**Background**

University robotics labs want a right-handed bionic dexterous robot hand for teaching grasping and motion control. Each lab runs its own hands, and its technicians repair them. The hand stands on a desk or is fixed to a bench plate. We expect 100 a year.

**Goals**

- Five digits with three bending joints each, and a thumb that also swings across the palm: sixteen joints.
- Each finger closes on its own command. The thumb bends and swings on two more.
- Each fingertip turns through at least 190° from straight to closed, and the thumb swings at least 70°.
- Every fingertip and the thumb tip carries 0.1 kg in its least favourable position, for up to five minutes.
- Any digit closes within 1 s.
- Smooth objects are gripped without scratching.
- A technician can change any motor with hand tools.

**Constraints**

- Height at most 320 mm with straight fingers, palm width 120 mm, foot diameter 100 mm, mass 550 g.
- Power: 5 V, 5 A adapter with a 5.5 x 2.1 mm barrel plug. Commands: USB-C.
- The bench plate has four M3 screws on a 74 mm circle, with a 3 mm dowel on the same circle midway between two of them.
- A 12 V adapter plugged in by mistake must do no damage.
- A digit stalled on an object must not burn out its motor, even if the software hangs.
- A person at the bench can cut all motion by hand while the computer link stays up.
- Dry rooms, 15 to 30 °C.
- The maker is a small robotics firm with machining, sheet work, several kinds of 3D printing, moulding, finishing and electronics assembly, in-house or at regular suppliers.

---

**What 0.1 kg on a fingertip asks**

I take finger joints 40 and 26.5 mm apart and a last segment of 22.5 mm; the little finger is shorter. The worst case is a straight, horizontal finger. If the outer joints follow the first, the tip moves further than its plain lever: 82 + 1.05 x 42 + 0.35 x 16 = 132 mm per radian at the pad. The load then asks 0.98 N x 0.132 m = 0.13 N m of the base joint, or about 0.15 N m with the finger's weight and a return spring.

**Six motors for sixteen joints**

A motor in every joint would draw 16 x 0.8 = 12.8 A at stall from a 5 A supply, and a micro servo's 22.8 x 12.2 mm case does not suit an 18 mm finger. Six servos draw 4.8 A, one for each commanded motion.

That leaves cords or rigid links for the outer joints. A cord round a knuckle of 7 mm radius would carry 0.98 N x 42 / 7 = 6 N for minutes at a time, and the lab would have to retension it. I choose links. A crossed coupler runs from the fixed post to the middle segment, and a second from the first segment to the tip. With the base at 85°, the middle joint turns 89° and the end joint about 47°, so the tip turns about 221°.

**Four servos behind four knuckles**

A servo with its horn is 15.9 + 17.5 = 33.4 mm long on its shaft, while the fingers stand about 20 mm apart. Four end to end would take 134 mm, more than the palm allows. So two fingers share a station, and their servos face opposite ways in the web between them, one lying nearer the palm side and one nearer the back. Struts of 53.5 and 47.5 mm run in the fingers' centre planes.

The servo gives 0.4 N m at stall, and I allow a third of that for holding. Its 7.5 mm horn pulls a pin 10 mm from the finger's pivot. The ratio is lowest in mid-travel, at 1.31, which gives 0.52 N m at stall and 0.17 held. A straight finger has a ratio of about 2.2 and 0.29 N m held, against the 0.15 needed.

At both ends of travel the strut passes close to the horn's shaft, and its pull rises. The worst lever is 2.8 mm, on the shorter strut with the finger straight: 0.4 / 0.0028 = 142 N. The struts are 1.9 mm aluminium 7075-T6, 3.6 mm wide. The front strut's knee sees about 91 MPa at its own 122 N, against a yield near 500 MPa. A closed finger gets about 0.83 N m at stall. If it presses with its tip, nearly all of that goes through the first coupler, 3.5 mm from the hinge: 0.83 / 0.0035 = 237 N, or 49 MPa in its eye.

**Many small joints, little play**

Each bending joint turns on a 2.5 mm shoulder screw, tight in both cheeks at 2.47 mm. Only the tongue runs on it, reamed to 2.52 mm and greased. The nut tightens against the shoulder and does not pinch the joint. Even so, I estimate 3.6 to 4 mm of play at a straight tip. A torsion spring in each finger's end joint opens the finger and keeps the drive on the flank that a grip loads.

**A thumb that takes knocks**

The thumb could sit straight on a servo's output. But a 10 N knock, 122 mm from the swing axis, puts 1.2 N m of bending into it, and the spline is only 4.8 mm across. So a steel axle in two flanged ball bearings, 10 mm apart, carries the thumb, and the swing servo turns it through a link. Each bearing then sees about 122 N.

The swing needs 0.98 N x 0.122 m = 0.12 N m before the thumb's own weight, against 0.18 held. The thumb's bend needs about 0.17 N m by my estimate, against 0.22 held. Its servo rides in the thumb housing.

**Processes for a hundred hands**

- Shell, stand, covers, segments and thumb body are filament-printed in PETG. The finger segments are printed back up, so that the layers run along them.
- Frame, knuckle plate, stations, knuckle cores and turntable are powder-printed in PA12. Most have pockets and bores from several sides, and this process needs no supports.
- Links are cut by laser, reamed and anodised. Flat outlines suit this.
- Digit pads are moulded in NBR, because they have crowns and studs. The palm's gripping face is flat and is cut from 1 mm sheet.
- The axle is turned in 42CrMo4, and the finger springs are wound from 0.6 mm spring wire.

Printed holes are reamed wherever a joint's pin, pivot or bearing sits. Servos, horns, bearings, screws, pins and connectors are bought.

**Five volts, and what may go wrong with it**

A round 53 mm board fits the 54.6 mm bore of the stand. Its inlet tolerates a 12 V adapter, and the servo rail stays off above 6 V. Each servo has its own current measurement and 0.35 A resettable fuse. The monitors cut the rail without the controller's help when a channel passes 1.2 A, or averages 0.35 A over 7 s. A rocker switch at the rear of the wrist cuts the servo rail and leaves the controller running.

The finger leads run between two ribs on the frame's back and down into the stand. The thumb's moving lead has slack and is tied to the frame. Loops let the board come out 35 mm for unplugging.

**Building it and getting back in**

Each station is a bench assembly: struts and servos first, then the fingers outward. The thumb swing, knuckle plate and shell go onto the frame. The thumb slides onto its dovetail. The outer station is lowered in, then the inner one, and each is screwed to the plate and the frame from behind. Back cover, stand, board and bottom cover follow.

To change a finger's servo, the technician unplugs its lead in the stand, opens the back and lifts the station out. The inner station must leave before the outer. Coupler pins have punch holes behind them.

**Check against the brief**

- Sixteen joints, six independent motions: met.
- Fingertip turn: met, about 221° against 190°. Thumb swing: met, 80° against 70°.
- 0.1 kg on each tip: met on drive torque for holding: a finger has at least 0.17 N m against 0.15, the thumb's bend 0.22 against 0.17 and its swing 0.18 against 0.13. Stiffness, and lifting against the joints' friction, are to be tested.
- Five-minute hold: to be tested. My heat estimate is a rise of 25 to 42 K in the servo, so up to 72 °C in a 30 °C room. PETG softens at about 70 °C, so the bracket, housing and cap round the thumb's two servos must change to a material that bears this, such as PA12. Otherwise dry rooms at 15 to 30 °C suit the hand.
- Closing time: met by calculation. A finger takes 85° / 134°/s = 0.63 s of the 1 s allowed, and the thumb's two motions are no slower.
- Grip on smooth objects: rubber on all digits and the palm; to be tested.
- Height: met, about 285 mm of 320. Palm: met, about 105 mm of 120. Foot: met, 100 mm of 100.
- Mass: I budgeted 430 g, and the pieces add up to about 501 g. That leaves 49 g under 550 g, but of the board's components only the sockets are in the model so far, so this isn't shown until the hand is weighed.
- Supply: met, 4.8 + 0.05 (controller) = 4.85 A of 5 A with all six servos stalled. USB-C: met.
- Bench plate: met, with four M3 inserts and a dowel hole under the flange. The dowel hole is left as printed, so its fit is to be tested.
- Wrong adapter and stalled digit: provided for, to be tested.
- Manual cut-off: met, as the switch turns off the servo rail's Q2 and the controller's regulator is fed ahead of it.
- Motor change: met by layout, though the swing servo comes out only after stations, thumb, shell and its own bracket, because the frame's deck is above it. The thumb link's drive pin sits in a blind hole without a punch hole, but it can stay in when the bending servo is changed, because the link comes off at its crank screw. With the horn upright, the lower edge of that screw's head lies 18.7 (shaft) + 9 (horn) - 2.25 (half the head) = 25.45 mm above the housing's foot, and the front wall ends at 24.5 mm. Once the thumb is opened, the servo lifts out past the link. This change is to be tried.

Weak spots, all still open:

- Unscrewed from the bench, the hand can tip toward the palm side. With all five tips loaded and the thumb swung out, the loads hang about 59 mm (three fingers), 53 mm (little finger) and 145 mm (thumb) ahead of the stand's axis: 0.1 x (3 x 59 + 53 + 145) = 37.5 kg mm. The hand's own 0.5 kg, about 11 mm ahead, adds 5.5. Over 1 kg in all, the common centre lies 43 mm ahead, and a centred 85 mm foot would end at 42.5 mm. Because the hand also stands on desks, its foot has the 100 mm allowed and sits 7.5 mm toward the palm side, so it reaches 57.5 mm. Until the hand has stood on this foot with all five tips loaded, loaded work needs the bench plate.
- A push on a finger's back still moves it through its play. The buyer has yet to say whether teaching can bear this; if not, the joints need closer bores.
- Each crank screw seats on only 3.5 mm² of the horn, so its tightening matters. The torque must be worked out before release, for 142 N pulling 1.25 mm above that seat.

design.py (build123d, millimetres) builds the pieces and their assembly, and ends with product, the parts list, where each made piece names the folder of its shop programs. Its other words: bodies: what moves as one, the first standing still; joins: how the copies of a body hold; joints: a tree, each at 0 in the pose drawn; flexible: thin and springy; loops: pins that close a linkage; springs: their two ends; cables: drawn only; order: each copy with the way it comes from, and how far; show: about six seconds of the product at work; yearly: how many are made in a year; spec: the ratings, loads, sizes and flows of such a product; drives: what moves each axis; tools: tool points with their payload. Part 1 of 3:

FILE: design.py
"""Five-finger linkage hand, right, on its flanged stand: six micro servos drive sixteen joints."""

import functools
import math

from build123d import *


# Segments have their hinge along X, their length along Z and their back toward +Y. Side outlines are (y, z) or
# (y, z, corner radius). Pins are (radius, angle) about a pivot, the angle from +Z toward the palm side.

# ---- Joints, the same in fingers and thumb
PIVOT_D, PIVOT_GRIP, PIVOT_PLAY = 2.5, 0.03, 0.02  # the screw's ground shoulder is tight in both cheeks; only the tongue runs on it, greased
CHEEK_BORE, TONGUE_BORE = PIVOT_D - PIVOT_GRIP, PIVOT_D + PIVOT_PLAY
PIVOT_SHOULDER, PIVOT_HEAD, PIVOT_HEAD_H, PIVOT_THREAD, PIVOT_SEAT = 12, 4, 1.8, 2.2, 6.3
HEAD_ROOM = 4.6
PIVOT_NUT, NUT_ROOM = (4, 1.6), 4.1  # ISO 4032 M2, across flats and height; its pocket keeps it from turning
PIN_D, PIN_PLAY, KNURL_D = 2, 0.03, 2.08  # pins are pressed to a floor in reamed holes, and held by a knurl
SHORT_PIN, SWING_PIN_L, LONG_PIN = 6, 10, 12
KNURLS = {SHORT_PIN: 1.5, SWING_PIN_L: 3, LONG_PIN: 2}
PIN_FLOORS, KNOCK_OUT = {SHORT_PIN: 2.6, LONG_PIN: 5.8}, 1.2  # how far past the centre plane; the punch hole in the floor
LINK_T, LINK_W, LINK_EYE, STRUT_W, STRUT_EYE, CRANK_EYE, LINK_BLEND, KNEE_R = 1.9, 3, 4.6, 3.6, 5, 5.6, 2.5, 6
LINK_METAL = "aluminium 7075-T6"
SLOT, TONGUE, FORK = 2.5, 6.8, 7.4  # widths: the links' slot, the leaves beside it, the gap between the cheeks
LEAD_IN, EYE_LEAD_IN = 0.3, 0.2
INSERT_M2, INSERT_M3 = (3, 3), (4, 4)  # the hole that their supplier asks for, and length; the knurl stands proud of it
CLEAR_M2, CLEAR_M3, PILOT = 2.4, 3.4, 1.6
GRIP = 7  # what an M2 x 10 screw passes through

# ---- Fingers
FIRST_L, FIRST_W, FIRST_PALM = 40, 17.6, -5.5
FIRST_ROWS = [(3.5, 16, 7, 5), (11, 17.6, 9.6, 6.4), (23, 18.6, 10.8, 7.4), (33, 18.4, 10.2, 7), (42, 17.8, 8.9, 6)]  # z, width, back, corner
MIDDLE_W, MIDDLE_BACK, MIDDLE_END_BACK, MIDDLE_PALM, MIDDLE_CORNER, MIDDLE_START = 17, 8.8, 7.8, -6.2, 5.8, 1.5
LONG, SHORT = (26.5, 22.5), (22.5, 19)  # middle segment and tip: index to ring finger, little finger
KNUCKLE, END_KNUCKLE = (7.3, 15.2, 4.3), (6.5, 14.4, 4)  # domed cheeks: radius, width, corner
RUN_GAP = 0.3
CORE_R, CORE_HUB, CORE_ROOT, POST_R, BOSS_R = 7.2, 3.3, 7.8, 5.5, 2.4
CORE_PIN, CORE_HEEL = (4.6, 27), 6
FIRST_SIDE = [(12, FIRST_L + 1), (4, FIRST_L - 1, 3), (0.5, FIRST_L - 5, 3), (-1, FIRST_L - 8, 1), (FIRST_PALM, FIRST_L - 8.4), (FIRST_PALM, 0), (12, 0)]
FIRST_LUG, FIRST_LUG_W = [(0, 10), (-10.2, 10, 3), (-10.2, 3.8, 2.6), (-4.5, -3), (0, -3)], 14.2  # carries the drive pin
CORE_SIDE = [(CORE_R, CORE_HEEL), (CORE_R, FIRST_L), (-0.5, FIRST_L), (-0.5, FIRST_L - 6.5), (FIRST_PALM, FIRST_L - 8.4), (FIRST_PALM, 9.5), (-7, 7), (-5, 3), (0, CORE_HEEL)]
CORE_BRIDGE = [(CORE_R, 13), (CORE_R, 31), (1.6, 31), (4.6, 13)]
TIP_START = [(12, -0.7), (0.8, -3.1, 3), (-2.3, -2.3, 2), (-8.2, 0, 2.5), (-11, 5)]
TIP_HOOD_FLARE = 2  # degrees: behind the pivot, the tip's hood opens so far and clears the tongue's straight back
TIP_PAD_START, TIP_PAD_FALL = (-5.4, 6.4), 10
PAD_TOP, PAD_END = -9.3, 10.5
FIRST_PAD_START, MIDDLE_PAD_START, MIDDLE_PAD_END = 10.5, 6.5, 7.8
STUD_D, STUD_H, STUD_PLAY, GLUE = 2.4, 1.4, 0.5, 0.1  # pads are glued on two studs
RUBBER = "rubber NBR"  # of all pads, 50 Shore A
STUD_X, WIDE_STUD_X, TIP_STUDS = 5.6, 6.2, (4.5, 3.4)  # off the centre line; on a tip: along the pad, off the centre line
FINGER_TRAVEL, OVER_STRAIGHT = 85, 4  # bent back so far, the core's heel lands on the post
DRIVE_PIN = (10, 52)
BASE_ANCHOR, MIDDLE_LEVER = (4.8, -38), (4.6, 58)  # first coupler
MIDDLE_ANCHOR, TIP_LEVER = (4, -12), (7, 72)  # second coupler
# A torsion spring in the end joint opens the finger, and so keeps every pin, pivot and gear of its drive on one flank
SPRING_WIRE, SPRING_D, SPRING_TURNS, SPRING_PITCH, SPRING_LEGS = 0.6, 5, 4, 0.63, (8, 9.5)
SPRING_BEND, SPRING_PRELOAD = 40, 34  # degrees: as drawn; wound up in the straight finger, which gives 11 N mm, and 26 in the fist
SPRING_ROOM, SPRING_SEAT, SPRING_ROOF = 4, 1.9, 2.4  # the pocket's width; y of the legs' seats, and of the pocket over the coil
KNUCKLE_Y = 9
# x and z of the base pivot, fan toward the little finger, bend as drawn, lengths, row of its servo
FINGERS = {"little": (-43.8, 176, 11, 75, SHORT, "back"), "ring": (-25.5, 186.5, 7, 76, LONG, "front"),
           "middle": (-5, 192.5, 4.5, 75, LONG, "back"), "index": (15.5, 196.5, 2, 72, LONG, "front")}

# ---- Finger stations. Each carries two fingers, and both their servos in the web between them.
STATIONS = {"Outer": ("little", "ring", (-24.3, 113.5)), "Inner": ("middle", "index", (7.5, 128.5))}  # fingers; x and z of the screw in its foot
STATION_W, STATION_FRONT, STATION_BACK, STATION_TOP, STATION_FOOT = 16, -17.5, 8, -10, -23.5
STATION_SCREWS = [(-5, -19.5), (5, -19.5)]
STATION_KEY = (7, 2.6, 1.2, -14)  # width, height, depth, z
STATION_SIDE_SCREW = (-4.5, -12.7)
POST_STOP = [(y, CORE_HEEL - y * math.tan(math.radians(OVER_STRAIGHT))) for y in (7, 3)]
STATION_NECK = [(-3.2, STATION_TOP - 1), (7, STATION_TOP - 1), *POST_STOP, (0, 0), (-3.2, 0)]
STRUT_SLOT = [(-12.5, -25), (4.7, -25), (4.7, -16), (2.5, -6.5), (2.5, 1.1), (9, 1.1), (9, 9), (-12.5, 9)]
# y and z of the servo's shaft, the side that its case lies on, strut length, the strut's knees round the horn's hub and the other servo
ROWS = {"front": (-11, -54, -1, 53.5, [(6.7, -2.6)]), "back": (8, -46, 1, 47.5, [(6.3, 1.7), (19.5, -1.1)])}
WEB_SIDE, WEB_BACK, WEB_SHOULDER, WEB_FOOT = 4, 15.9, -22, -66.5  # off each finger's centre plane; y; z where it reaches that depth; z under the front servo
FOOT_BOSS, FOOT_BOSS_Y, FOOT_LUG = 8, (8, 17), 4  # the station's foot is screwed to a boss on the frame's deck
PILOT_DEPTH = 5.3
ZERO_MARK = (1.5, 0.8, 0.5)  # length, width, height; at its servo's middle pulse the horn is pushed on pointing at it

# ---- Micro servo and horns
SERVO_L, SERVO_W, SERVO_UP, SERVO_DOWN, SERVO_AXIS = 22.8, 12.2, 6.8, 15.9, 6.1
SERVO_EARS, SERVO_EAR_T, SERVO_PITCH = 32.3, 2.5, 27.8
SERVO_BOSS, SERVO_GEAR, SERVO_GEAR_X, SERVO_BOSS_H, SERVO_LEAD_Z = 11.6, 5.6, -6.6, 4, -11.9
SPLINE_D, SPLINE_TEETH, SPLINE_TOP, SPLINE_THREAD = 4.8, 21, 13.8, 4
SERVO_MID = SERVO_AXIS - SERVO_L / 2
SERVO_HOLES = [SERVO_MID - SERVO_PITCH / 2, SERVO_MID + SERVO_PITCH / 2]
SERVO_ROOM = 0.25
SERVO_STALL, SERVO_SPEED, SERVO_AMPS, VOLTS = 0.4, 300, 0.8, 5  # geared about 500 to 1: N m, degrees a second unloaded, amperes at stall
SERVO_STEADY = 1 / 3  # the share of its stall torque that a hobby servo holds for good
HORN_HUB, HORN_LOW, HORN_SEAT, HORN_T, HORN_END = 6.8, 11.3, 15, 2.5, 2.5
SHORT_HORN, SHORT_HORN_TOP, LONG_HORN, LONG_HORN_TOP = 7.5, 17.5, 9, 15.5  # reach, and height of the arm
CRANK_D, LINK_SHOULDER, LINK_HEAD, LINK_HEAD_H = 3, 2.5, 4.5, 1.4  # the crank pin is a shoulder screw
UNDER_HORN, OVER_HORN = SHORT_HORN_TOP - HORN_T - LINK_SHOULDER / 2, LONG_HORN_TOP + LINK_SHOULDER / 2  # a link's middle plane
LEAD_D = 1.1
TIP_LOAD = 0.1  # kg on each fingertip

# ---- Thumb. Its frame: Z is the swing axis, X runs out along the shelf, Y into the palm.
THUMB_AT, THUMB_LEAN = (3.5, -25, 83.7), 28
THUMB_PIVOT = (32, 8.5)
THUMB_W, THUMB_CORNER, CHEEK_R, THUMB_TONGUE_R = 18, 6, 4.4, 9.6
THUMB_L = (44, 26.5, 32)
THUMB_BEND, THUMB_OPEN, THUMB_TRAVEL, SWING_TRAVEL = 32.5, (7, 11, 1), 60, 80  # as drawn; the three joints when open
THUMB_DRIVE_PIN, THUMB_LINK = (15, 57), 25
THUMB_BASE_ANCHOR, THUMB_MIDDLE_LEVER = (5, -38), (6.5, 70)
THUMB_MIDDLE_ANCHOR, THUMB_TIP_LEVER, THUMB_STOP_PIN = (6, -63), (4.4, 72), (6, -78)
THUMB_ROOT_SLOT = [(-6, 2.4), (1, 2.4), (2, 1.3), (7, 1.3), (7, 8), (-6, 8)]  # for the first coupler; the tongue is solid round its pivot
THUMB_BACK = (7.8, 11.9, 12.3)  # at the root, at the first segment's end, on the middle segment
THUMB_FIRST_SIDE = [(13, 1.5), (3.5, -3.6, 3), (-3.6, -2), (-17, 4.6, 0.8), (-12.8, 13.5), (-3.7, 38.4), (-3.7, 46), (2.4, 47.8, 2), (5.5, 49.6, 2), (13, 49)]
THUMB_MIDDLE_SIDE = [(13, 3.1), (13, 29.2), (5.6, 30.4, 3), (2.6, 29.9, 2), (-3, 27), (-3, 16.8), (-1.4, 16.5), (-1.4, 5), (5, 5.4, 6)]
THUMB_TIP_START = [(14, 2.9), (6, 4.4, 3), (0, 5.6, 4), (-4.2, 3.2), (-12, -1.4)]
THUMB_TIP_ROWS = [(-2, 9, -8.2, 12.8), (5, 9, -9.6, 11.5), (14, 8.7, -10.2, 9.2), (24, 7.8, -8.4, 5.6), (32, 6.8, -5.5, 4.5)]  # z, half width, palm, back
THUMB_TIP_PAD_START, THUMB_TIP_PAD_FALL = (-4.2, 3.2), 3
THUMB_TIP_PIT = (2.6, (0.2, 28.8), 4.3)  # in the side of the tip's end: diameter, y and z, x of its floor
THUMB_PAD_H, THUMB_MIDDLE_PAD = 7.4, (3.2, 16.2, 8.2)  # from z, to z, height
THUMB_MIDDLE_STUDS, THUMB_TIP_STUDS = (6, WIDE_STUD_X), (11, 4.2)
HOUSING_R, HOUSING_END, HOUSING_TOP, TABLE_T = 12, 25, 24.5, 2.8
HOUSING_SIDE = [(-13, 0), (HOUSING_END, 0), (HOUSING_END, 9.6, 1), (15.2, 12.4, 6), (9.6, HOUSING_TOP + 1, 7), (-13, HOUSING_TOP + 1)]
HOUSING_POCKET = (-4.6, -4.4, 10.8)  # left wall, front wall, floor
HOUSING_SCREW, HOUSING_SEAT = (6.8, 5.2), -9.8
HOUSING_BEVEL, DIMPLES, DIMPLE = 0.6, [(17.8, 6.5), (20.5, 7.7)], (0.8, 0.5)  # the band round its foot; two pits in its side, across and deep
BEND_SERVO = (6.1, 18.7)
CAP_WALL, CAP_TOP, CAP_LEFT, CAP_FLANGE, CAP_HEAD_ROOM = 1.6, 1.2, -6.5, 3, 5.2
CAP_SCREW, CAP_LUG, CAP_PEG = (-7.6, 13.5), 5.4, (1.8, 2.2)  # this screw stands clear of the servo's lead; a peg takes its place in the ear
CAP_WINDOW, CAP_SLIT = (17.8, 23, 11.4, 16.2), (7, 14.5, 16.8, 18.2)  # in the cap's top: x from, x to, y from, y to
CAP_VENTS = (3, 4.6, 2, 8)  # in the cap's back: number, width, bar between, height
RAIL_TOP = 7.8
RAIL = [(-8.3, TABLE_T), (9.5, TABLE_T), (10.8, RAIL_TOP), (-9.5, RAIL_TOP)]  # dovetail: its flanks guide the housing, which a screw in the axle draws onto its top
RAIL_FRONT, RAIL_PLAY, SKIRT = -6.5, 0.2, 1.9
SWING_SERVO, SWING_PIN, SWING_LINK, SWING_KNEE, SWING_LINK_Z = (-24, 19), (10.5, 126), 27, (6.7, -2.2), -1.6
SWING_CRADLE = (4.5, 7.5)  # wall and depth of the tray that carries the swing servo out over its horn and link
SWING_LUG, OVER_SWING, LUG_FOOT = (7.3, 11, -35, 0), 3, -3.3  # radii and angles of the stop lug; it lands so far past each end
BEARING_D, BEARING_OD, BEARING_W, BEARING_RING, BEARING_FLANGE = 4, 9, 4, 5.6, (10.3, 1)  # F684
BALL_D, BALL_CIRCLE = 1.6, 6.2
BEARING_SEAT, BEARING_TOP, BEARING_SPAN, BEARING_BOSS = BEARING_OD - 0.02, -0.5, 10, 13  # span: from centre to centre
BEARING_FOOT = BEARING_TOP - BEARING_SPAN - BEARING_W
AXLE_COLLAR, AXLE_HUB, AXLE_GRIP, AXLE_STEP, AXLE_PLAY = (10, 1.2), 8, 0.08, 5.4, 0.01  # the hub is knurled, and larger than its hole by the grip
AXLE_THREAD, AXLE_RELIEF, AXLE_TAKE_UP, AXLE_END = 3, (2.3, 1.3), 1.3, BEARING_FOOT - 5  # the journal ends inside the lower ring, so that the nut sets the end play
AXLE_TOP, AXLE_TAP, AXLE_DRILL = RAIL_TOP - 0.5, 5.3, (2.5, 6.2)  # tapped M3 for the housing's screw: the thread's depth, the drill and its depth
SWING_NUT = (5.5, 2.4, 4)  # ISO 10511 M3: across flats, height of the hexagon and in all
SHELF_TOP, SHELF_FLOOR, SHELF_EDGE, BRACKET_WEB, BRACKET_FOOT = -1.3, -3.4, 1.2, -6, BEARING_FOOT + BEARING_FLANGE[1]
SHELF = [(-13.2, -13.2, 13), (36.8, -13.2, 15), (36.8, 17, 4), (-13.2, 17)]
BRACKET_SCREWS = [(-17, -5.8), (14, -5.8)]

# ---- Palm
WRIST_D, WRIST_Z, WALL, LAP, LAP_GAP = 60, 48, 2.7, 2, 0.2
COLLAR_H, COLLAR_LINE = 6, (0.5, 0.25)  # the line where the wrist's collar meets the flare: width and depth
SEAM_X, SEAM_Y, SEAM_ANGLE = (-53, 42.5), 17, 25  # the back cover's seam runs square through the side walls
# z, x from, x to, y from, y to, corner radius in front and behind
PALM_ROWS = [(48, -30, 30, -30, 30, 30, 30), (52, -30, 30, -30, 30, 30, 30), (58, -31, 31.5, -30.5, 30, 30, 30), (65, -35.5, 35, -30.5, 29.5, 29, 29),
             (75, -42, 39, -28.5, 29, 26, 27), (85, -46.5, 42, -24.5, 28.5, 22, 25), (98, -50.5, 44.5, -19.5, 28, 17, 22), (113, -53, 45, -16, 28, 14, 21),
             (128, -54.5, 44, -14.6, 28, 12, 20), (143, -55.5, 43, -14.4, 28, 11, 20), (162, -55.5, 41, -14.4, 28, 11, 20),
             (174, -55.5, 40, -14.4, 28, 11, 20), (190, -55.5, 39, -14.4, 24.5, 11, 19)]
THENAR, THENAR_R, THENAR_BLEND = ((-22, 44.5), (-16.2, 34), (-22, 60)), 18, 13  # the ball of the thumb, in the thumb's frame
THENAR_LEAN = (0.88, 0.007, 0.3)  # how its front falls back above the shelf: at the axis, and more for each mm outward; below the shelf
WINDOW = [(-17.4, -3.7, 2.5), (70, -3.7), (70, 26), (40, 29, 5), (32.5, 33.4, 4), (8, 32, 60), (-14.6, 28, 4)]
WINDOW_BACK = -5
BROW, BROW_H = [(-13, 27), (-4, 32.3, 20), (13, 35.6, 25), (24, 32), (12, 27)], 0.6  # the raised rim along the window's upper edge; it ends short of the closing thumb
NOTCH = [(-50, 170), (-48.5, 148.5, 3), (33.5, 151, 2.5), (34, 170)]
RIM_Z, RIM_RISE, RIM_FALL = 160.5, 2, 6  # the top edge rises toward the thumb and falls toward the back, degrees
COVER_CREST = [(-46, 150), (-40, 168, 10), (-25, 177, 30), (-5, 182, 40), (24, 186, 12), (33, 150)]
LUG = (3, -10.5, 2, -7, -18.5)  # thickness, y from, y to, top, bottom, beside the little finger's station
FOOT_Z, FOOT_T, FOOT_FLATS, LEAD_HOLE = 51, 6, 41, 24
SPINE_Y, SPINE_T, RIB_H = 18, 3, 3.6
TIE_BAR, TIE_Z, TIE_W, TIE_T, BUNDLE_D = (10, 15), 106.5, 2.5, 1, 2.6  # the thumb's lead is tied to the bar between two windows
SPINE = [(-16, 56), (16, 56), (21, 78, 20), (31.5, 100, 20), (31.5, 135.5), (-20, 108.5), (-43, 108.5), (-36, 92, 20), (-22, 72, 20)]
SPINE_WINDOWS = [[(-3, 57), (11, 57), (11, 70, 2), (-3, 70, 2)], [(-2, 92, 3), (TIE_BAR[0], 92, 3), (TIE_BAR[0], 114, 3), (-2, 107, 3)],
                 [(-27, 90, 2), (-9, 82, 2), (-9, 103, 2), (-27, 101, 2)], [(TIE_BAR[1], 101, 2), (26, 104, 2), (26, 120, 2), (TIE_BAR[1], 115, 2)]]
RIBS, GUSSET_X = (-4.5, 12.5), 17
DECK = [(-43, 105.5), (-20, 105.5), (31.5, 132.5), (31.5, 136), (-20.8, 108.5), (-43, 108.5)]
CHEEK_X, CHEEK_T, CHEEK_TOP = 29.1, 2.4, 172
PLATE_T, PALM_PAD_T, PALM_PAD_FOOT, PALM_PAD_EDGE = 3, 1, 152, 0.5  # the plate's rubber face
PLATE_Y = KNUCKLE_Y + STATION_FRONT
PLATE_SCREWS = [(-38, 112), (-6, 120), (25, 157.5)]
SHELL_SCREWS = [(-41.5, -8, 100), (34.9, -3, 146), (4, -21, 61)]  # where the frame meets the shell's bosses
COVER_SCREWS = [(-24, 84), (21, 96), (-32, 104), (23, 126)]
COVER_POST, BOSS_D = 5, 6.4
VENTS, VENT, VENT_PITCH, VENTS_AT = 11, (2.2, 24), 5, (-6, 146)  # slots behind the servos: number, size, pitch, x and z of their middle

# ---- Stand and board
FLANGE_D, FLANGE_T, FLANGE_EDGE = 100, 5.5, 1
FLANGE_FORE = 7.5  # the flange's middle lies so far toward the palm side, where the loaded tips pull
SPIGOT_PLAY, SEAM_GAP, STAND_DECK = 0.4, 0.4, 4
STAND_SCREWS = [(x, y) for x in (-13, 13) for y in (-13, 11)]
MOUNT_PCD, MOUNT_DEPTH, MOUNT_DOWEL = 74, 4.6, (3, 4)  # four blind M3 inserts and a dowel hole under the flange, for a bench plate or an arm's adapter
MOUNTS = [(MOUNT_PCD / 2 * math.cos(math.radians(a)), MOUNT_PCD / 2 * math.sin(math.radians(a))) for a in range(45, 360, 90)]
BOTTOM_D, BOTTOM_T, BOTTOM_Z, RECESS = 64, 2, 0.4, 2.8  # the cover bears on the board alone, clear of table and recess
BOARD_D, BOARD_FLAT, BOARD_T, BOARD_Z, BOARD_HOLE = 53, 23.5, 1.6, 9, 2.2
BOARD_SCREWS = [(x, y) for x in (-20.5, 20.5) for y in (-9.5, 9.5)]
BOARD_KEY = (-1.3, 0.8, 0.4)  # a rib at the board's flat lets it in one way only: x from, x to, play
JACK_X, JACK_AXIS, JACK_PORT = -7.5, 6.5, 12  # for a 5.5 x 2.1 barrel plug
JACK_PINS, JACK_HOLE = [(0, 13.7), (0, 7.7), (-4.7, 10.7)], 1.6  # PJ-102AH, from its mouth
USB_X, USB_AXIS, USB_PORT = 7.5, 1.6, (13, 7.6)  # for a USB-C plug
SOCKETS = [(x, y) for y in (-10.5, -18.5) for x in (-9.6, 0, 9.6)]
SOCKET, PLUG, SOCKET_PITCH = (5.8, 3.2, 11), (0.3, 4.8, 12.8), 2.54  # Molex KK 254: depth, base, height; overhang, depth, height
STOP_SOCKET, SWITCH_AT = (21.5, 0.5), (0, 29.1, 33)  # the stop switch at the rear

# ---- Stop switch
ROCKER_SWITCH_L = 15  # rim length, in front of the panel
ROCKER_SWITCH_W = 10.5  # rim width
ROCKER_SWITCH_RIM = 1.5  # rim thickness
ROCKER_SWITCH_CUT_L = 13.5  # cut-out length
ROCKER_SWITCH_CUT_W = 8.5  # cut-out width
ROCKER_SWITCH_PANEL_MIN = 0.8  # thinnest panel
ROCKER_SWITCH_PANEL_MAX = 2  # thickest panel
ROCKER_SWITCH_DEPTH = 10.5  # body depth behind the panel's front, without the tabs
ROCKER_SWITCH_TILT = 11  # tilt of the rocker to either side
ROCKER_SWITCH_TAB_W = 2.8  # width of the push-on tabs
ROCKER_SWITCH_TAB_L = 6  # length of the tabs
ROCKER_SWITCH_TABS = [[0, 0], [5, 0]]  # tabs' places, x and y


# ------------------------------------------------------------------ linkage geometry
def polar(radius, angle, at=(0, 0)):
    return at[0] - radius * math.sin(math.radians(angle)), at[1] + radius * math.cos(math.radians(angle))


def heading(a, b):
    return math.degrees(math.atan2(a[0] - b[0], b[1] - a[1]))


def crank(pivot, radius, other, link, side):
    """The angle of a crank whose pin is tied to the point other by a link."""
    gap = math.dist(pivot, other)
    return heading(pivot, other) + side * math.degrees(math.acos((radius**2 + gap**2 - link**2) / (2 * radius * gap)))


def coupler(length, anchor, lever, parent=0, child=0):
    """Length of the crossed coupler along a segment, from the angles of its two joints when open."""
    return round(math.dist(polar(anchor[0], anchor[1] - parent), polar(lever[0], lever[1] + child, (0, length))), 1)


def follower(length, anchor, lever, link, bend):
    """How far the coupler bends the next joint."""
    return (crank((0, length), lever[0], polar(anchor[0], anchor[1] - bend), link, -1) - lever[1] + 180) % 360 - 180


FIRST_COUPLER = coupler(FIRST_L, BASE_ANCHOR, MIDDLE_LEVER)
SECOND_COUPLER = {size: coupler(size[0], MIDDLE_ANCHOR, TIP_LEVER) for size in (LONG, SHORT)}
THUMB_COUPLERS = (coupler(THUMB_L[0], THUMB_BASE_ANCHOR, THUMB_MIDDLE_LEVER, *THUMB_OPEN[:2]), coupler(THUMB_L[1], THUMB_MIDDLE_ANCHOR, THUMB_TIP_LEVER, *THUMB_OPEN[1:]))


def finger_angles(bend, size):
    middle = follower(FIRST_L, BASE_ANCHOR, MIDDLE_LEVER, FIRST_COUPLER, bend)
    return bend, middle, follower(size[0], MIDDLE_ANCHOR, TIP_LEVER, SECOND_COUPLER[size], middle)


def thumb_angles(bend):
    middle = follower(THUMB_L[0], THUMB_BASE_ANCHOR, THUMB_MIDDLE_LEVER, THUMB_COUPLERS[0], bend)
    return bend, middle, follower(THUMB_L[1], THUMB_MIDDLE_ANCHOR, THUMB_TIP_LEVER, THUMB_COUPLERS[1], middle)


def station_frame(name):
    x, z, fan = FINGERS[name][:3]
    return Pos(x, KNUCKLE_Y, z) * Rot(0, -fan, 0)


THUMB_FRAME = Pos(THUMB_AT) * Rot(0, -THUMB_LEAN, 0)
THUMB_ROOT = Plane((THUMB_PIVOT[0], 0, THUMB_PIVOT[1]), x_dir=(0, -1, 0), z_dir=(1, 0, 0)).location
SIDE, FRONT = Plane.YZ, Plane.XZ


# ------------------------------------------------------------------ outlines and simple bodies
def outline(points, plane=Plane.XY):
    """A face through corners; a third number rounds the corner."""
    marks = []
    for a, b, c in zip(points[-1:] + points, points, points[1:] + points[:1]):
        p = Vector(b[:2])
        u, v = (Vector(a[:2]) - p).normalized(), (Vector(c[:2]) - p).normalized()
        half, r = math.radians(u.get_angle(v)) / 2, b[2] if len(b) > 2 else 0
        marks.append((p + u * (r / math.tan(half)), p + (u + v).normalized() * (r / math.sin(half) - r), p + v * (r / math.tan(half))) if r else (p,))
    edges = []
    for mark, following in zip(marks, marks[1:] + marks[:1]):
        if len(mark) == 3:
            edges.append(Edge.make_three_point_arc(*mark))
        edges.append(Edge.make_line(mark[-1], following[0]))
    face = Face(Wire(edges))
    return plane * (face if face.normal_at().Z > 0 else -face)


def oblong(x0, x1, y0, y1, radius=0):
    return [(x0, y0, radius), (x1, y0, radius), (x1, y1, radius), (x0, y1, radius)]


def sector(inner, outer, start, end):
    """Part of a ring; its angles count from +X."""
    arcs = [Edge.make_circle(r, start_angle=start, end_angle=end) for r in (inner, outer)]
    return Face(Wire([*arcs, *(Edge.make_line(arcs[0] @ t, arcs[1] @ t) for t in (0, 1))]))


def front(y):
    """The plane of (x, z) outlines at y; it faces the palm side."""
    return FRONT.offset(-y)


def block(x0, x1, y0, y1, z0, z1):
    return Solid.make_box(x1 - x0, y1 - y0, z1 - z0, Plane((x0, y0, z0)))


def rod(d, start, way, length):
    return Solid.make_cylinder(d / 2, length, Plane(start, z_dir=way))


def hole(d, mouth, way, depth, lead=LEAD_IN):
    """A hole with a lead-in at its mouth."""
    section = outline([(0, 0), (d / 2 + lead, 0), (d / 2, lead), (d / 2, depth), (0, depth)], FRONT)
    return Plane(mouth, z_dir=way) * Solid.revolve(section, 360, Axis.Z)


def across(d, at, x0=-THUMB_W, x1=THUMB_W):
    return rod(d, (x0, *at), (1, 0, 0), x1 - x0)


def dome(size, z=0, grow=0):
    """A knuckle: a wheel about the hinge, with round shoulders."""
    radius, half, corner = size[0] + grow, size[1] / 2 + grow, size[2] + grow
    return Pos(0, 0, z) * Solid.revolve(outline([(-half, 0), (half, 0), (half, radius, corner), (-half, radius, corner)]), 360, Axis.X)


def arch(z, width, palm, back, corner):
    """A segment's section, round-shouldered on its back."""
    return outline([(-width / 2, palm), (width / 2, palm), (width / 2, back, corner), (-width / 2, back, corner)], Plane.XY.offset(z))


def blend(rows, z):
    """The row at z, on a smooth curve through the given rows that never overshoots them."""
    k = max(i for i in range(len(rows) - 1) if i == 0 or rows[i][0] <= z)
    rate = lambda i, n: (rows[i + 1][n] - rows[i][n]) / (rows[i + 1][0] - rows[i][0])
    h = rows[k + 1][0] - rows[k][0]
    t, out = (z - rows[k][0]) / h, []
    for n in range(1, len(rows[0])):
        p, q = (2 * a * b / (a + b) if a * b > 0 else 0 for a, b in ((rate(max(i - 1, 0), n), rate(min(i, len(rows) - 2), n)) for i in (k, k + 1)))
        out.append((1 + 2 * t) * (1 - t) ** 2 * rows[k][n] + t * (1 - t) ** 2 * h * p + t * t * (3 - 2 * t) * rows[k + 1][n] + t * t * (t - 1) * h * q)
    return out


def ring(points):
    return Wire([Edge.make_spline(points, periodic=True, parameters=list(range(len(points) + 1)))])


def tip_skin(rows, depth, full=3.2):
    """A fingertip through rows (z, half width, palm, back), closed by a dome over its last depth."""
    start, end, wires = rows[0][0], rows[-1][0], []
    levels = [(start + (end - depth - start) * k / 6, 1) for k in range(6)]
    levels += [(end - depth * (1 - math.sin(a)), math.cos(a)) for a in (math.radians(84 * k / 9) for k in range(10))]
    for z, f in levels:
        half, palm, back = blend(rows, z)
        n = 2 + (full - 2) * f
        units = [(math.sin(a), -math.cos(a)) for a in (2 * math.pi * k / 32 for k in range(32))]
        reach = [f / (abs(s) ** n + abs(c) ** n) ** (1 / n) for s, c in units]
        wires.append(ring([Vector(half * s * r, (palm + back) / 2 + (back - palm) / 2 * c * r, z) for (s, c), r in zip(units, reach)]))
    return Solid.make_loft(wires)


def pad_plane(start, fall=0):
    """A pad's seat: Z out of the palm side, Y along the segment."""
    return Plane((0, *start), x_dir=(1, 0, 0), z_dir=(0, *polar(1, 90 - fall)))


def studs(y, x=STUD_X, grow=0):
    return [rod(STUD_D + grow, (side * x, y, 0), (0, 0, -1), STUD_H + grow) for side in (-1, 1)]


def nut_pocket(floor, z=0):
    pocket = Plane((floor, 0, z), x_dir=(0, 0, 1), z_dir=(floor, 0, 0))
    return Solid.extrude(outline([polar(NUT_ROOM / math.sqrt(3), a) for a in range(30, 360, 60)], pocket), pocket.z_dir * 6)


def pivot_holes(z=0, head=-1):
    """One bore through both cheeks, between the head's counterbore and the nut's pocket."""
    mouth = (head * PIVOT_SEAT, 0, z)
    return [rod(HEAD_ROOM, mouth, (head, 0, 0), 6), hole(CHEEK_BORE, mouth, (-head, 0, 0), PIVOT_SHOULDER), nut_pocket(head * (PIVOT_SEAT - PIVOT_SHOULDER), z)]


def base_pivot_holes():
    """A finger's base pivot goes in from its station's open side, so either cheek takes the head or the nut."""
    half = PIVOT_SHOULDER / 2
    return [cut for side in (-1, 1) for cut in (nut_pocket(side * half), hole(CHEEK_BORE, (side * half, 0, 0), (-side, 0, 0), half))]


def leaves(profile):
    """A tongue as wide as a fork takes it, with a lead-in on both faces."""
    with BuildPart(mode=Mode.PRIVATE) as tongue:
        extrude(profile, TONGUE / 2, both=True)
        chamfer([edge for face in tongue.faces().filter_by(SIDE) for edge in face.outer_wire().edges()], LEAD_IN)
    return tongue.part


def pin_hole(at, width, side=-1, punch=True):
    """Lead-in, bore and floor for a long pin that enters a piece of that width from one side."""
    start, lead = width / 2 + 0.1, LEAD_IN + 0.1
    mouth, inward = (side * start, *at), (-side, 0, 0)
    cuts = [hole(PIN_D, mouth, inward, start + PIN_FLOORS[LONG_PIN], lead), rod(PIN_D + 2 * lead, mouth, (side, 0, 0), 2)]
    return cuts + [rod(KNOCK_OUT, mouth, inward, width + 1)] * punch


def leaf_hole(d, at, side=-1, depth=TONGUE):
    return hole(d, (side * TONGUE / 2, *at), (-side, 0, 0), depth)


def leaf_holes(pivot, pin, side=-1):
    """A tongue's pivot bore, and the seat of its coupler's pin."""
    return [leaf_hole(TONGUE_BORE, pivot, side), leaf_hole(PIN_D, pin, side, TONGUE / 2 + PIN_FLOORS[SHORT_PIN]), rod(KNOCK_OUT, (0, *pin), (-side, 0, 0), TONGUE / 2)]


# ------------------------------------------------------------------ fingers
def make_first_segment():
    room = CORE_R + RUN_GAP
    with BuildPart() as part:
        loft([arch(z, width, FIRST_PALM - 1, back, corner) for z, width, back, corner in FIRST_ROWS])
        extrude(outline(FIRST_SIDE, SIDE), FIRST_W, both=True, mode=Mode.INTERSECT)
        add(dome(KNUCKLE))
        extrude(outline(FIRST_LUG, SIDE), FIRST_LUG_W / 2, both=True)
        add(dome(KNUCKLE, FIRST_L, RUN_GAP), mode=Mode.SUBTRACT)
        extrude(outline([(-12, -9), (12, -9), (12, 8), (room, 8), (room, 45), (-12, 45)], SIDE), FORK / 2, both=True, mode=Mode.SUBTRACT)  # channel for the core
        add([*base_pivot_holes(), *pin_hole(polar(*DRIVE_PIN), FIRST_LUG_W), *pin_hole(CORE_PIN, FIRST_W)], mode=Mode.SUBTRACT)
        add([FIRST_PAD_SEAT * s for s in studs(FIRST_PAD_L / 2, WIDE_STUD_X, STUD_PLAY)], mode=Mode.SUBTRACT)
    return part.part


def make_knuckle_core():
    """Two leaves that carry the middle joint, with the links between them."""
    with BuildPart() as part:
        with BuildSketch(SIDE, mode=Mode.PRIVATE) as side:
            add(outline(CORE_SIDE))
            Circle(CORE_ROOT, mode=Mode.SUBTRACT)
            with Locations(polar(*DRIVE_PIN)):
                Circle(BOSS_R)
            fillet(side.vertices().sort_by_distance((*polar(CORE_ROOT, DRIVE_PIN[1] - 16), 0))[0], 1)
            with Locations((0, FIRST_L)):
                Circle(CORE_R)
                add(outline([(0, 0), polar(12, MIDDLE_LEVER[1] - 24), (-12, 0), (FIRST_PALM, -8.4), (-0.5, -6.5)]), mode=Mode.SUBTRACT)  # the coupler's pin sweeps here
                Circle(CORE_HUB)
        add(leaves(side.sketch))
        add(block(-SLOT / 2, SLOT / 2, -12, 12, 0, 50), mode=Mode.SUBTRACT)
        extrude(outline(CORE_BRIDGE, SIDE), SLOT / 2, both=True)
        add(leaf_holes((0, FIRST_L), polar(*MIDDLE_ANCHOR, (0, FIRST_L))), mode=Mode.SUBTRACT)
        add([leaf_hole(PIN_D, at) for at in (polar(*DRIVE_PIN), CORE_PIN)], mode=Mode.SUBTRACT)
    return part.part


def sized_middle_segment(size):
    end = size[0]
    with BuildPart() as part:
        loft([arch(MIDDLE_START, MIDDLE_W, MIDDLE_PALM, MIDDLE_BACK, MIDDLE_CORNER), arch(end, MIDDLE_W, MIDDLE_PALM, MIDDLE_END_BACK, MIDDLE_CORNER)])
        extrude(outline([(10, 0), (10, end - 1.6), (0.5, end - 3.6, 4), (-4.2, end - 6, 2), (-8, end - 6.6), (-8, 0)], SIDE), MIDDLE_W, both=True, mode=Mode.INTERSECT)
        add(dome(KNUCKLE))
        add([across(2 * (KNUCKLE[0] + RUN_GAP), (0, 0), -FORK / 2, FORK / 2), block(-FORK / 2, FORK / 2, -12, 0, 0, MIDDLE_PAD_START - 1), dome(END_KNUCKLE, end, RUN_GAP)], mode=Mode.SUBTRACT)
        with BuildSketch(SIDE, mode=Mode.PRIVATE) as tongue:  # tongue of the end joint
            with Locations((0.8, end)):
                Circle(END_KNUCKLE[0] - 0.8)
            add(outline(oblong(-3, END_KNUCKLE[0], end - 8, end)))
        add(leaves(tongue.sketch))
        extrude(outline([(6, 4), (4.2, 9), (1, end - 8), (-1.9, end - 3), (-1.9, end + 7), (-9, end + 7), (-9, 4)], SIDE), SLOT / 2, both=True, mode=Mode.SUBTRACT)
        with BuildSketch(SIDE):  # pocket for the spring, with the seat of its leg
            add(outline([(SPRING_SEAT, end - SPRING_LEGS[0] - 1.5), (SPRING_SEAT, end - 4), (SPRING_ROOF, end - 3), (SPRING_ROOF, end + 7), (-9, end + 7), (-9, end - SPRING_LEGS[0] - 1.5)]))
        extrude(amount=SPRING_ROOM / 2, both=True, mode=Mode.SUBTRACT)
        add([*pivot_holes(), *pin_hole(polar(*MIDDLE_LEVER), KNUCKLE[1]), leaf_hole(TONGUE_BORE, (0, end))], mode=Mode.SUBTRACT)
        add([MIDDLE_PAD_SEAT * s for s in studs(middle_pad_length(size) / 2, grow=STUD_PLAY)], mode=Mode.SUBTRACT)
    return part.part


@functools.cache
def finger_tip_skin(length):
    return tip_skin([(-4, 8.5, -9.6, 8), (4, 8.4, -9.8, 7.6), (length, 6.8, -8, 4.2)], 0.5 * length, 3)


def pad_room():
    return block(-12, 12, 0, 40, 0, 12)


def sized_fingertip(size):
    with BuildPart() as part:
        add(finger_tip_skin(size[1]))
        extrude(outline([*TIP_START, (-11, 40), (12, 40)], SIDE), MIDDLE_W, both=True, mode=Mode.INTERSECT)
        add(TIP_PAD_SEAT * pad_room(), mode=Mode.SUBTRACT)
        add(dome(END_KNUCKLE))
        add([across(2 * (END_KNUCKLE[0] + RUN_GAP), (0, 0), -FORK / 2, FORK / 2), block(-FORK / 2, FORK / 2, -12, 0, -7, 5.1)], mode=Mode.SUBTRACT)
        add(Rot(TIP_HOOD_FLARE, 0, 0) * block(-FORK / 2, FORK / 2, 0, END_KNUCKLE[0] + RUN_GAP, -7, 0), mode=Mode.SUBTRACT)  # over the tongue's root
        add(block(-SPRING_ROOM / 2, SPRING_ROOM / 2, -0.5, SPRING_SEAT, 0, SPRING_LEGS[1] + 1.5), mode=Mode.SUBTRACT)  # seat of the spring's leg
        add([*pivot_holes(), *pin_hole(polar(*TIP_LEVER), END_KNUCKLE[1] - 1)], mode=Mode.SUBTRACT)
        add([TIP_PAD_SEAT * s for s in studs(*TIP_STUDS, STUD_PLAY)], mode=Mode.SUBTRACT)
    return part.part


def bar_pad(length, width, height, stud_x, corner=2.2):
    """A crowned rubber pad."""
    half = width / 2
    with BuildPart() as part:
        extrude(outline([(-half, 0), (half, 0), (half, height - 0.6, corner), (0, height, 30), (-half, height - 0.6, corner)], front(length)), length)
        extrude(outline([(0, 0), (length, 0), (length - 0.3, height + 0.1, 1.6), (0.3, height + 0.1, 1.6)], SIDE), width, both=True, mode=Mode.INTERSECT)
        add(studs(length / 2, stud_x))
    return part.part


def sized_tip_pad(size):
    with BuildPart() as part:
        add(TIP_PAD_SEAT.location.inverse() * finger_tip_skin(size[1]))
        add(pad_room(), mode=Mode.INTERSECT)
        add(studs(*TIP_STUDS))
    return part.part


def middle_pad_length(size):
    return size[0] - MIDDLE_PAD_START - MIDDLE_PAD_END


FIRST_PAD_SEAT, FIRST_PAD_L = pad_plane((FIRST_PALM, FIRST_PAD_START)), FIRST_L - FIRST_PAD_START - PAD_END
MIDDLE_PAD_SEAT, TIP_PAD_SEAT = pad_plane((MIDDLE_PALM, MIDDLE_PAD_START)), pad_plane(TIP_PAD_START, TIP_PAD_FALL)


def make_middle_segment():
    return sized_middle_segment(LONG)


def make_little_middle_segment():
    return sized_middle_segment(SHORT)


def make_fingertip():
    return sized_fingertip(LONG)


def make_little_fingertip():
    return sized_fingertip(SHORT)


def make_first_pad():
    return bar_pad(FIRST_PAD_L, FIRST_W, FIRST_PALM - PAD_TOP, WIDE_STUD_X)


def make_middle_pad():
    return bar_pad(middle_pad_length(LONG), MIDDLE_W, MIDDLE_PALM - PAD_TOP, STUD_X)


def make_little_middle_pad():
    return bar_pad(middle_pad_length(SHORT), MIDDLE_W, MIDDLE_PALM - PAD_TOP, STUD_X)


def make_tip_pad():
    return sized_tip_pad(LONG)


def make_little_tip_pad():
    return sized_tip_pad(SHORT)


SPRING_H = SPRING_PITCH * (SPRING_TURNS + SPRING_BEND / 360)
# About the end pivot, in the middle segment. The legs press the coil against the screw, so it lies off centre.
SPRING_AT = Plane((-SPRING_H / 2, *polar((SPRING_D - SPRING_WIRE - PIVOT_D) / 2, 90 + SPRING_BEND / 2)), x_dir=(0, 1, 0), z_dir=(1, 0, 0))


def spring_path():
    """First leg, the coil by half turns, and second leg."""
    coil = Edge.make_helix(SPRING_PITCH, SPRING_H, SPRING_D / 2)
    halves = [coil.trim(k / (2 * SPRING_TURNS), (k + 1) / (2 * SPRING_TURNS)) for k in range(2 * SPRING_TURNS)]
    return [Edge.make_line(coil @ 0 - (coil % 0) * SPRING_LEGS[0], coil @ 0), *halves, Edge.make_line(coil @ 1, coil @ 1 + (coil % 1) * SPRING_LEGS[1])]


def make_finger_spring():
    path = spring_path()
    with BuildPart() as part:
        with BuildSketch(Plane(path[0] @ 0, z_dir=path[0] % 0)):
            Circle(SPRING_WIRE / 2)
        sweep(path=Wire(path), is_frenet=True)
    return part.part


def station_servo(row):
    y, z, side = ROWS[row][:3]
    return Plane((side * UNDER_HORN, y, z), x_dir=(0, 0, -1), z_dir=(-side, 0, 0))


def servo_window(z0, z1):
    return block(SERVO_AXIS - SERVO_L - SERVO_ROOM, SERVO_AXIS + SERVO_ROOM, -SERVO_W / 2 - SERVO_ROOM, SERVO_W / 2 + SERVO_ROOM, z0, z1)


def servo_pilots():
    return [hole(PILOT, (x, 0, SERVO_EAR_T), (0, 0, 1), PILOT_DEPTH) for x in SERVO_HOLES]


def zero_mark(at, angle, face):
    """A rib on the horn's side of a servo's seat."""
    length, width, height = ZERO_MARK
    return Rot(0, 0, angle) * block(at - length, at, -width / 2, width / 2, face, face + height)


def knuckle_post(side):
    """A finger's post on the block that is screwed to the knuckle plate. Pin and pivot screw go in from the given side."""
    with BuildPart(mode=Mode.PRIVATE) as part:
        extrude(outline(oblong(-STATION_W / 2, STATION_W / 2, STATION_FOOT, STATION_TOP, 1), front(STATION_BACK)), STATION_BACK - STATION_FRONT)
        with BuildSketch(SIDE, mode=Mode.PRIVATE) as post:
            Circle(POST_R)
            with Locations(polar(*BASE_ANCHOR)):
                Circle(LINK_EYE / 2)
            add(outline(STATION_NECK))
        add(leaves(post.sketch))
        extrude(outline(STRUT_SLOT, SIDE), SLOT / 2, both=True, mode=Mode.SUBTRACT)
        add(leaf_holes((0, 0), polar(*BASE_ANCHOR), side), mode=Mode.SUBTRACT)
        extrude(station_key(), STATION_KEY[2], taper=10)
    return part.part


def foot_boss(at, grow=0):
    """The outline of the boss that a station's foot is screwed to; it stands on the deck."""
    (x, z), half = at, FOOT_BOSS / 2 + grow
    return [(x - half, z - 12), (x + half, z - 12), (x + half, z + half, half - 1), (x - half, z + half, half - 1)]


def below_deck(top):
    """The room under the deck's upper face raised by top."""
    return Solid.extrude(outline([*((x, z + top) for x, z in DECK[3:]), (DECK[-1][0], 90), (DECK[3][0], 90)], front(30)), (0, -50, 0))


def station(name):
    """Two knuckle posts on a deep web, which holds both servos and stands on the frame."""
    *fingers, (x, z) = STATIONS[name]
    left, right = (station_frame(finger) for finger in fingers)
    half, face = SERVO_W / 2 + SERVO_ROOM, UNDER_HORN - WEB_SIDE
    lug = FOOT_BOSS_Y[1] + FOOT_LUG
    with BuildPart() as part:
        extrude(left * outline([(STATION_FRONT, STATION_TOP), (STATION_BACK, STATION_TOP), (WEB_BACK, WEB_SHOULDER, 6), (WEB_BACK, -80), (STATION_FRONT, -80)], SIDE.offset(WEB_SIDE)), STATION_W)
        add(right * block(-WEB_SIDE, 20, -30, 30, -100, 0), mode=Mode.SUBTRACT)
        add(right * block(-20, 0, -30, FOOT_BOSS_Y[1] - KNUCKLE_Y, -100, WEB_FOOT), mode=Mode.SUBTRACT)
        add(below_deck(2 * RUN_GAP), mode=Mode.SUBTRACT)
        extrude(outline(foot_boss((x, z), 2 * RUN_GAP), front(FOOT_BOSS_Y[1])), FOOT_BOSS_Y[1] - FOOT_BOSS_Y[0] + 2, mode=Mode.SUBTRACT)
        extrude(outline([(lug, z - 12), (lug, z + FOOT_BOSS / 2), (lug + 5, z + FOOT_BOSS / 2 + 3), (lug + 5, z - 12)], SIDE.offset(x)), 10, both=True, mode=Mode.SUBTRACT)
        add(rod(CLEAR_M3, (x, FOOT_BOSS_Y[1], z), (0, 1, 0), FOOT_LUG), mode=Mode.SUBTRACT)
        for finger, frame, side in zip(fingers, (left, right), (-1, 1)):
            seat = frame * station_servo(FINGERS[finger][5]).location
            edge = -half - (side > 0)  # the front servo's window is open to the plate
            add(seat * block(SERVO_AXIS - SERVO_L - SERVO_ROOM, SERVO_AXIS + SERVO_ROOM, edge, half, 0, face + 1), mode=Mode.SUBTRACT)
            add(seat * block(SERVO_MID - SERVO_EARS / 2 - SERVO_ROOM, SERVO_MID + SERVO_EARS / 2 + SERVO_ROOM, edge, half, -10, SERVO_EAR_T), mode=Mode.SUBTRACT)
            add([seat * pilot for pilot in servo_pilots()], mode=Mode.SUBTRACT)
            add([seat * zero_mark(SHORT_HORN + 3, 90, face), frame * knuckle_post(side)])
        for frame in (left, right):
            for u, level in STATION_SCREWS:
                add([frame * rod(CLEAR_M2, (u, STATION_FRONT, level), (0, 1, 0), GRIP), frame * rod(HEAD_ROOM - 0.4, (u, STATION_FRONT + GRIP, level), (0, 1, 0), 30)], mode=Mode.SUBTRACT)
        if "little" in fingers:
            add(left * hole(INSERT_M2[0], (-STATION_W / 2, *STATION_SIDE_SCREW), (1, 0, 0), 5.2), mode=Mode.SUBTRACT)
    return part.part


def station_key(grow=0):
    w, h, _, z = STATION_KEY
    return outline(oblong(-w / 2 - grow, w / 2 + grow, z - h / 2 - grow, z + h / 2 + grow), front(STATION_FRONT))


def make_outer_station():
    return station("Outer")


def make_inner_station():
    return station("Inner")

# ------------------------------------------------------------------ links
def link(length, on_crank=False, knees=(), width=LINK_W, eye=LINK_EYE):
    """A flat link along X, from its crank pin or anchor."""
    pin, first_eye = (CRANK_D, CRANK_EYE) if on_crank else (PIN_D, eye)
    with BuildPart() as part:
        with BuildSketch() as flat:
            if knees:
                with BuildLine(mode=Mode.PRIVATE) as spine:
                    FilletPolyline((0, 0), *knees, (length, 0), radius=KNEE_R)
                SlotArc(spine.wire(), width)
            else:
                SlotCenterPoint((length / 2, 0), (0, 0), width)
            Circle(first_eye / 2)
            with Locations((length, 0)):
                Circle(eye / 2)
            rims = [(Vector(0, 0), first_eye / 2), (Vector(length, 0), eye / 2)]
            fillet([v for v in flat.vertices() if 0.5 < v.X < length - 0.5 and any(abs((Vector(v) - at).length - r) < 0.001 for at, r in rims) and abs(v.Y) > 0.01], LINK_BLEND)
            Circle((pin + PIN_PLAY) / 2, mode=Mode.SUBTRACT)
            with Locations((length, 0)):
                Circle((PIN_D + PIN_PLAY) / 2, mode=Mode.SUBTRACT)
        extrude(amount=LINK_T / 2, both=True)
        chamfer([wire.edge() for face in part.faces().filter_by(Plane.XY) for wire in face.inner_wires()], EYE_LEAD_IN)
    return part.part


def make_front_strut():
    return link(ROWS["front"][3], True, ROWS["front"][4], STRUT_W, STRUT_EYE)


def make_back_strut():
    return link(ROWS["back"][3], True, ROWS["back"][4], STRUT_W, STRUT_EYE)


def make_first_coupler():
    return link(FIRST_COUPLER)


def make_second_coupler():
    return link(SECOND_COUPLER[LONG])


def make_little_second_coupler():
    return link(SECOND_COUPLER[SHORT])


def make_thumb_link():
    return link(THUMB_LINK, True, width=4.2, eye=CRANK_EYE)


def make_thumb_first_coupler():
    return link(THUMB_COUPLERS[0])


def make_thumb_second_coupler():
    return link(THUMB_COUPLERS[1])


def make_swing_link():
    return link(SWING_LINK, True, [SWING_KNEE], eye=STRUT_EYE)


# ------------------------------------------------------------------ thumb
THUMB_PAD_FROM, THUMB_PAD_TO = THUMB_FIRST_SIDE[4], THUMB_FIRST_SIDE[5]
THUMB_PAD_SEAT, THUMB_PAD_L = pad_plane(THUMB_PAD_FROM, -heading(THUMB_PAD_FROM, THUMB_PAD_TO)), math.dist(THUMB_PAD_FROM, THUMB_PAD_TO) - 1
THUMB_MIDDLE_PAD_SEAT = pad_plane(THUMB_MIDDLE_SIDE[7])
THUMB_TIP_PAD_SEAT = pad_plane(THUMB_TIP_PAD_START, THUMB_TIP_PAD_FALL)
THUMB_RANGES = [*zip(thumb_angles(THUMB_OPEN[0]), thumb_angles(THUMB_OPEN[0] + THUMB_TRAVEL))]


def thumb_tongue(lever, pin, travel, length):
    """The outline of a thumb joint's leaves: an eye for the coupler, and an arc slot in which the parent's pin ends the travel."""
    first, last = pin[1] - travel[0] + 2, pin[1] - travel[1] - 2
    with BuildSketch(SIDE) as sketch:
        Circle(THUMB_TONGUE_R)
        add(outline([(0, 0), polar(20, last - 28), (20, -20), (20, 20), (0, 20)]), mode=Mode.INTERSECT)
        fillet(sketch.vertices().sort_by_distance((*polar(THUMB_TONGUE_R, last - 28), 0))[0], 1)
        Circle(CHEEK_R - 0.4)
        SlotCenterPoint(polar(lever[0] / 2, lever[1]), polar(*lever), LINK_EYE)
        add(outline([(0, 0), (THUMB_TONGUE_R, 0), (THUMB_TONGUE_R, length), (-1, length), polar(lever[0] + 0.5, lever[1] - 18), polar(*lever)]))
        SlotArc(Edge.make_three_point_arc(*(polar(pin[0], a) for a in (first, (first + last) / 2, last))), PIN_D + 0.6, mode=Mode.SUBTRACT)
    return sketch.sketch


def tongue_room(z):
    r = THUMB_TONGUE_R + RUN_GAP
    return [across(2 * r, (0, z), -FORK / 2, FORK / 2), block(-FORK / 2, FORK / 2, -r, r, z, z + r)]


def make_thumb_first_segment():
    end = THUMB_L[0]
    with BuildPart() as part:
        loft([arch(-6, THUMB_W, -20, THUMB_BACK[0], THUMB_CORNER), arch(end + 7, THUMB_W, -20, THUMB_BACK[1], THUMB_CORNER)])
        with BuildSketch(SIDE):
            add(outline(THUMB_FIRST_SIDE))
            with Locations((0, 0), (0, end)):
                Circle(CHEEK_R)
        extrude(amount=THUMB_W, both=True, mode=Mode.INTERSECT)
        extrude(outline([(12, -7), (12, 4.5), (6.5, 4.5), (3, 8.5), (-8, 8.5), (-11, 12), (-20, 12), (-20, -7)], SIDE), FORK / 2, both=True, mode=Mode.SUBTRACT)
        extrude(outline([(6.5, 4.5), (-0.5, end), (-20, end), (-20, 4.5)], SIDE), SLOT / 2, both=True, mode=Mode.SUBTRACT)
        add([*tongue_room(end), *pivot_holes(0, 1), *pivot_holes(end, 1), *pin_hole(polar(*THUMB_MIDDLE_ANCHOR, (0, end)), THUMB_W, side=1)], mode=Mode.SUBTRACT)
        add(pin_hole(polar(*THUMB_DRIVE_PIN), THUMB_W, punch=False), mode=Mode.SUBTRACT)
        add([THUMB_PAD_SEAT * s for s in studs(THUMB_PAD_L / 2, grow=STUD_PLAY)], mode=Mode.SUBTRACT)
    return part.part


def make_thumb_middle_segment():
    end = THUMB_L[1]
    tongue = thumb_tongue(THUMB_MIDDLE_LEVER, THUMB_MIDDLE_ANCHOR, THUMB_RANGES[1], 8)
    with BuildPart() as part:
        extrude(arch(0, THUMB_W, -6, THUMB_BACK[2], THUMB_CORNER), end + 6)
        with BuildSketch(SIDE):
            add(outline(THUMB_MIDDLE_SIDE))
            with Locations((0, end)):
                Circle(CHEEK_R)
        extrude(amount=THUMB_W, both=True, mode=Mode.INTERSECT)
        add(leaves(tongue))
        with BuildSketch(SIDE):  # slot for the two couplers
            add(outline([(0, -11), (0, 0), (8.4, 1), (7, 6), (1, end), (-11, end), (-11, -11)]))
            Circle(THUMB_MIDDLE_ANCHOR[0] + LINK_EYE / 2 + RUN_GAP)
        extrude(amount=SLOT / 2, both=True, mode=Mode.SUBTRACT)
        add(block(-FORK / 2, FORK / 2, -4, THUMB_MIDDLE_SIDE[7][0], end - 11, end), mode=Mode.SUBTRACT)
        add([*tongue_room(end), *pivot_holes(end, 1), *pin_hole(polar(*THUMB_STOP_PIN, (0, end)), THUMB_W, side=1)], mode=Mode.SUBTRACT)
        add(leaf_holes((0, 0), polar(*THUMB_MIDDLE_LEVER)), mode=Mode.SUBTRACT)
        add([THUMB_MIDDLE_PAD_SEAT * s for s in studs(*THUMB_MIDDLE_STUDS, STUD_PLAY)], mode=Mode.SUBTRACT)
    return part.part


@functools.cache
def thumb_tip_skin():
    return tip_skin(THUMB_TIP_ROWS, 8, 3.4)


def make_thumb_tip():
    tongue = thumb_tongue(THUMB_TIP_LEVER, THUMB_STOP_PIN, THUMB_RANGES[2], 6.5)
    with BuildPart() as part:
        add(thumb_tip_skin())
        extrude(outline([*THUMB_TIP_START, (-12, 40), (14, 40)], SIDE), THUMB_W, both=True, mode=Mode.INTERSECT)
        add(THUMB_TIP_PAD_SEAT * block(-12, 12, -10, 40, 0, 12), mode=Mode.SUBTRACT)
        add(leaves(tongue))
        add(block(-SLOT / 2, SLOT / 2, -9, 0.5, -11, 5.5), mode=Mode.SUBTRACT)
        add([*leaf_holes((0, 0), polar(*THUMB_TIP_LEVER)), across(*THUMB_TIP_PIT)], mode=Mode.SUBTRACT)
        add([THUMB_TIP_PAD_SEAT * s for s in studs(*THUMB_TIP_STUDS, STUD_PLAY)], mode=Mode.SUBTRACT)
    return part.part


def make_thumb_first_pad():
    with BuildPart() as part:
        extrude(outline([(-THUMB_W / 2, 0), (THUMB_W / 2, 0), (THUMB_W / 2, THUMB_PAD_H, 4.5), (-THUMB_W / 2, THUMB_PAD_H, 4.5)], front(THUMB_PAD_L)), THUMB_PAD_L)
        extrude(outline([(0, 0), (THUMB_PAD_L, 0), (THUMB_PAD_L - 2.8, THUMB_PAD_H - 0.4, 1.5), (12, THUMB_PAD_H + 0.3, 80), (1.2, THUMB_PAD_H - 0.3, 2)], SIDE), THUMB_W, both=True, mode=Mode.INTERSECT)
        extrude(outline([(13, 0), (THUMB_PAD_L + 1, 0), (THUMB_PAD_L + 1, 4.2)], SIDE), SLOT / 2 + 0.2, both=True, mode=Mode.SUBTRACT)  # over the coupler
        add(studs(THUMB_PAD_L / 2))
    return part.part


def make_thumb_middle_pad():
    start, stop, height = THUMB_MIDDLE_PAD[0] - THUMB_MIDDLE_SIDE[7][1], THUMB_MIDDLE_PAD[1] - THUMB_MIDDLE_SIDE[7][1], THUMB_MIDDLE_PAD[2]
    with BuildPart() as part:
        extrude(outline([(-THUMB_W / 2, 0), (THUMB_W / 2, 0), (THUMB_W / 2, height, 5), (-THUMB_W / 2, height, 5)], front(stop)), stop - start)
        extrude(outline([(0, 0), (stop, 0), (stop, height - 0.4, 0.8), (start, height + 0.2, 1), (start, 3)], SIDE), THUMB_W, both=True, mode=Mode.INTERSECT)
        extrude(outline([(-3, 0), (stop + 1, 0), (stop + 1, 2), (4.3, 2), (0.8, 6.7), (-3, 7.3)], SIDE), FORK / 2, both=True, mode=Mode.SUBTRACT)  # over the leaves and the coupler
        add(studs(*THUMB_MIDDLE_STUDS))
    return part.part


def make_thumb_tip_pad():
    to_seat = THUMB_TIP_PAD_SEAT.location.inverse()
    with BuildPart() as part:
        add(to_seat * thumb_tip_skin())
        extrude(outline([(0, 0), (40, 0), (40, 9), (-5, 9)], SIDE), THUMB_W, both=True, mode=Mode.INTERSECT)
        add(block(-FORK / 2, FORK / 2, -6, 2, -1, 3.1), mode=Mode.SUBTRACT)  # over the leaves
        add(studs(*THUMB_TIP_STUDS))
    return part.part


BEND_SEAT = Plane((BEND_SERVO[0], OVER_HORN, BEND_SERVO[1]), x_dir=(-1, 0, 0), z_dir=(0, -1, 0))
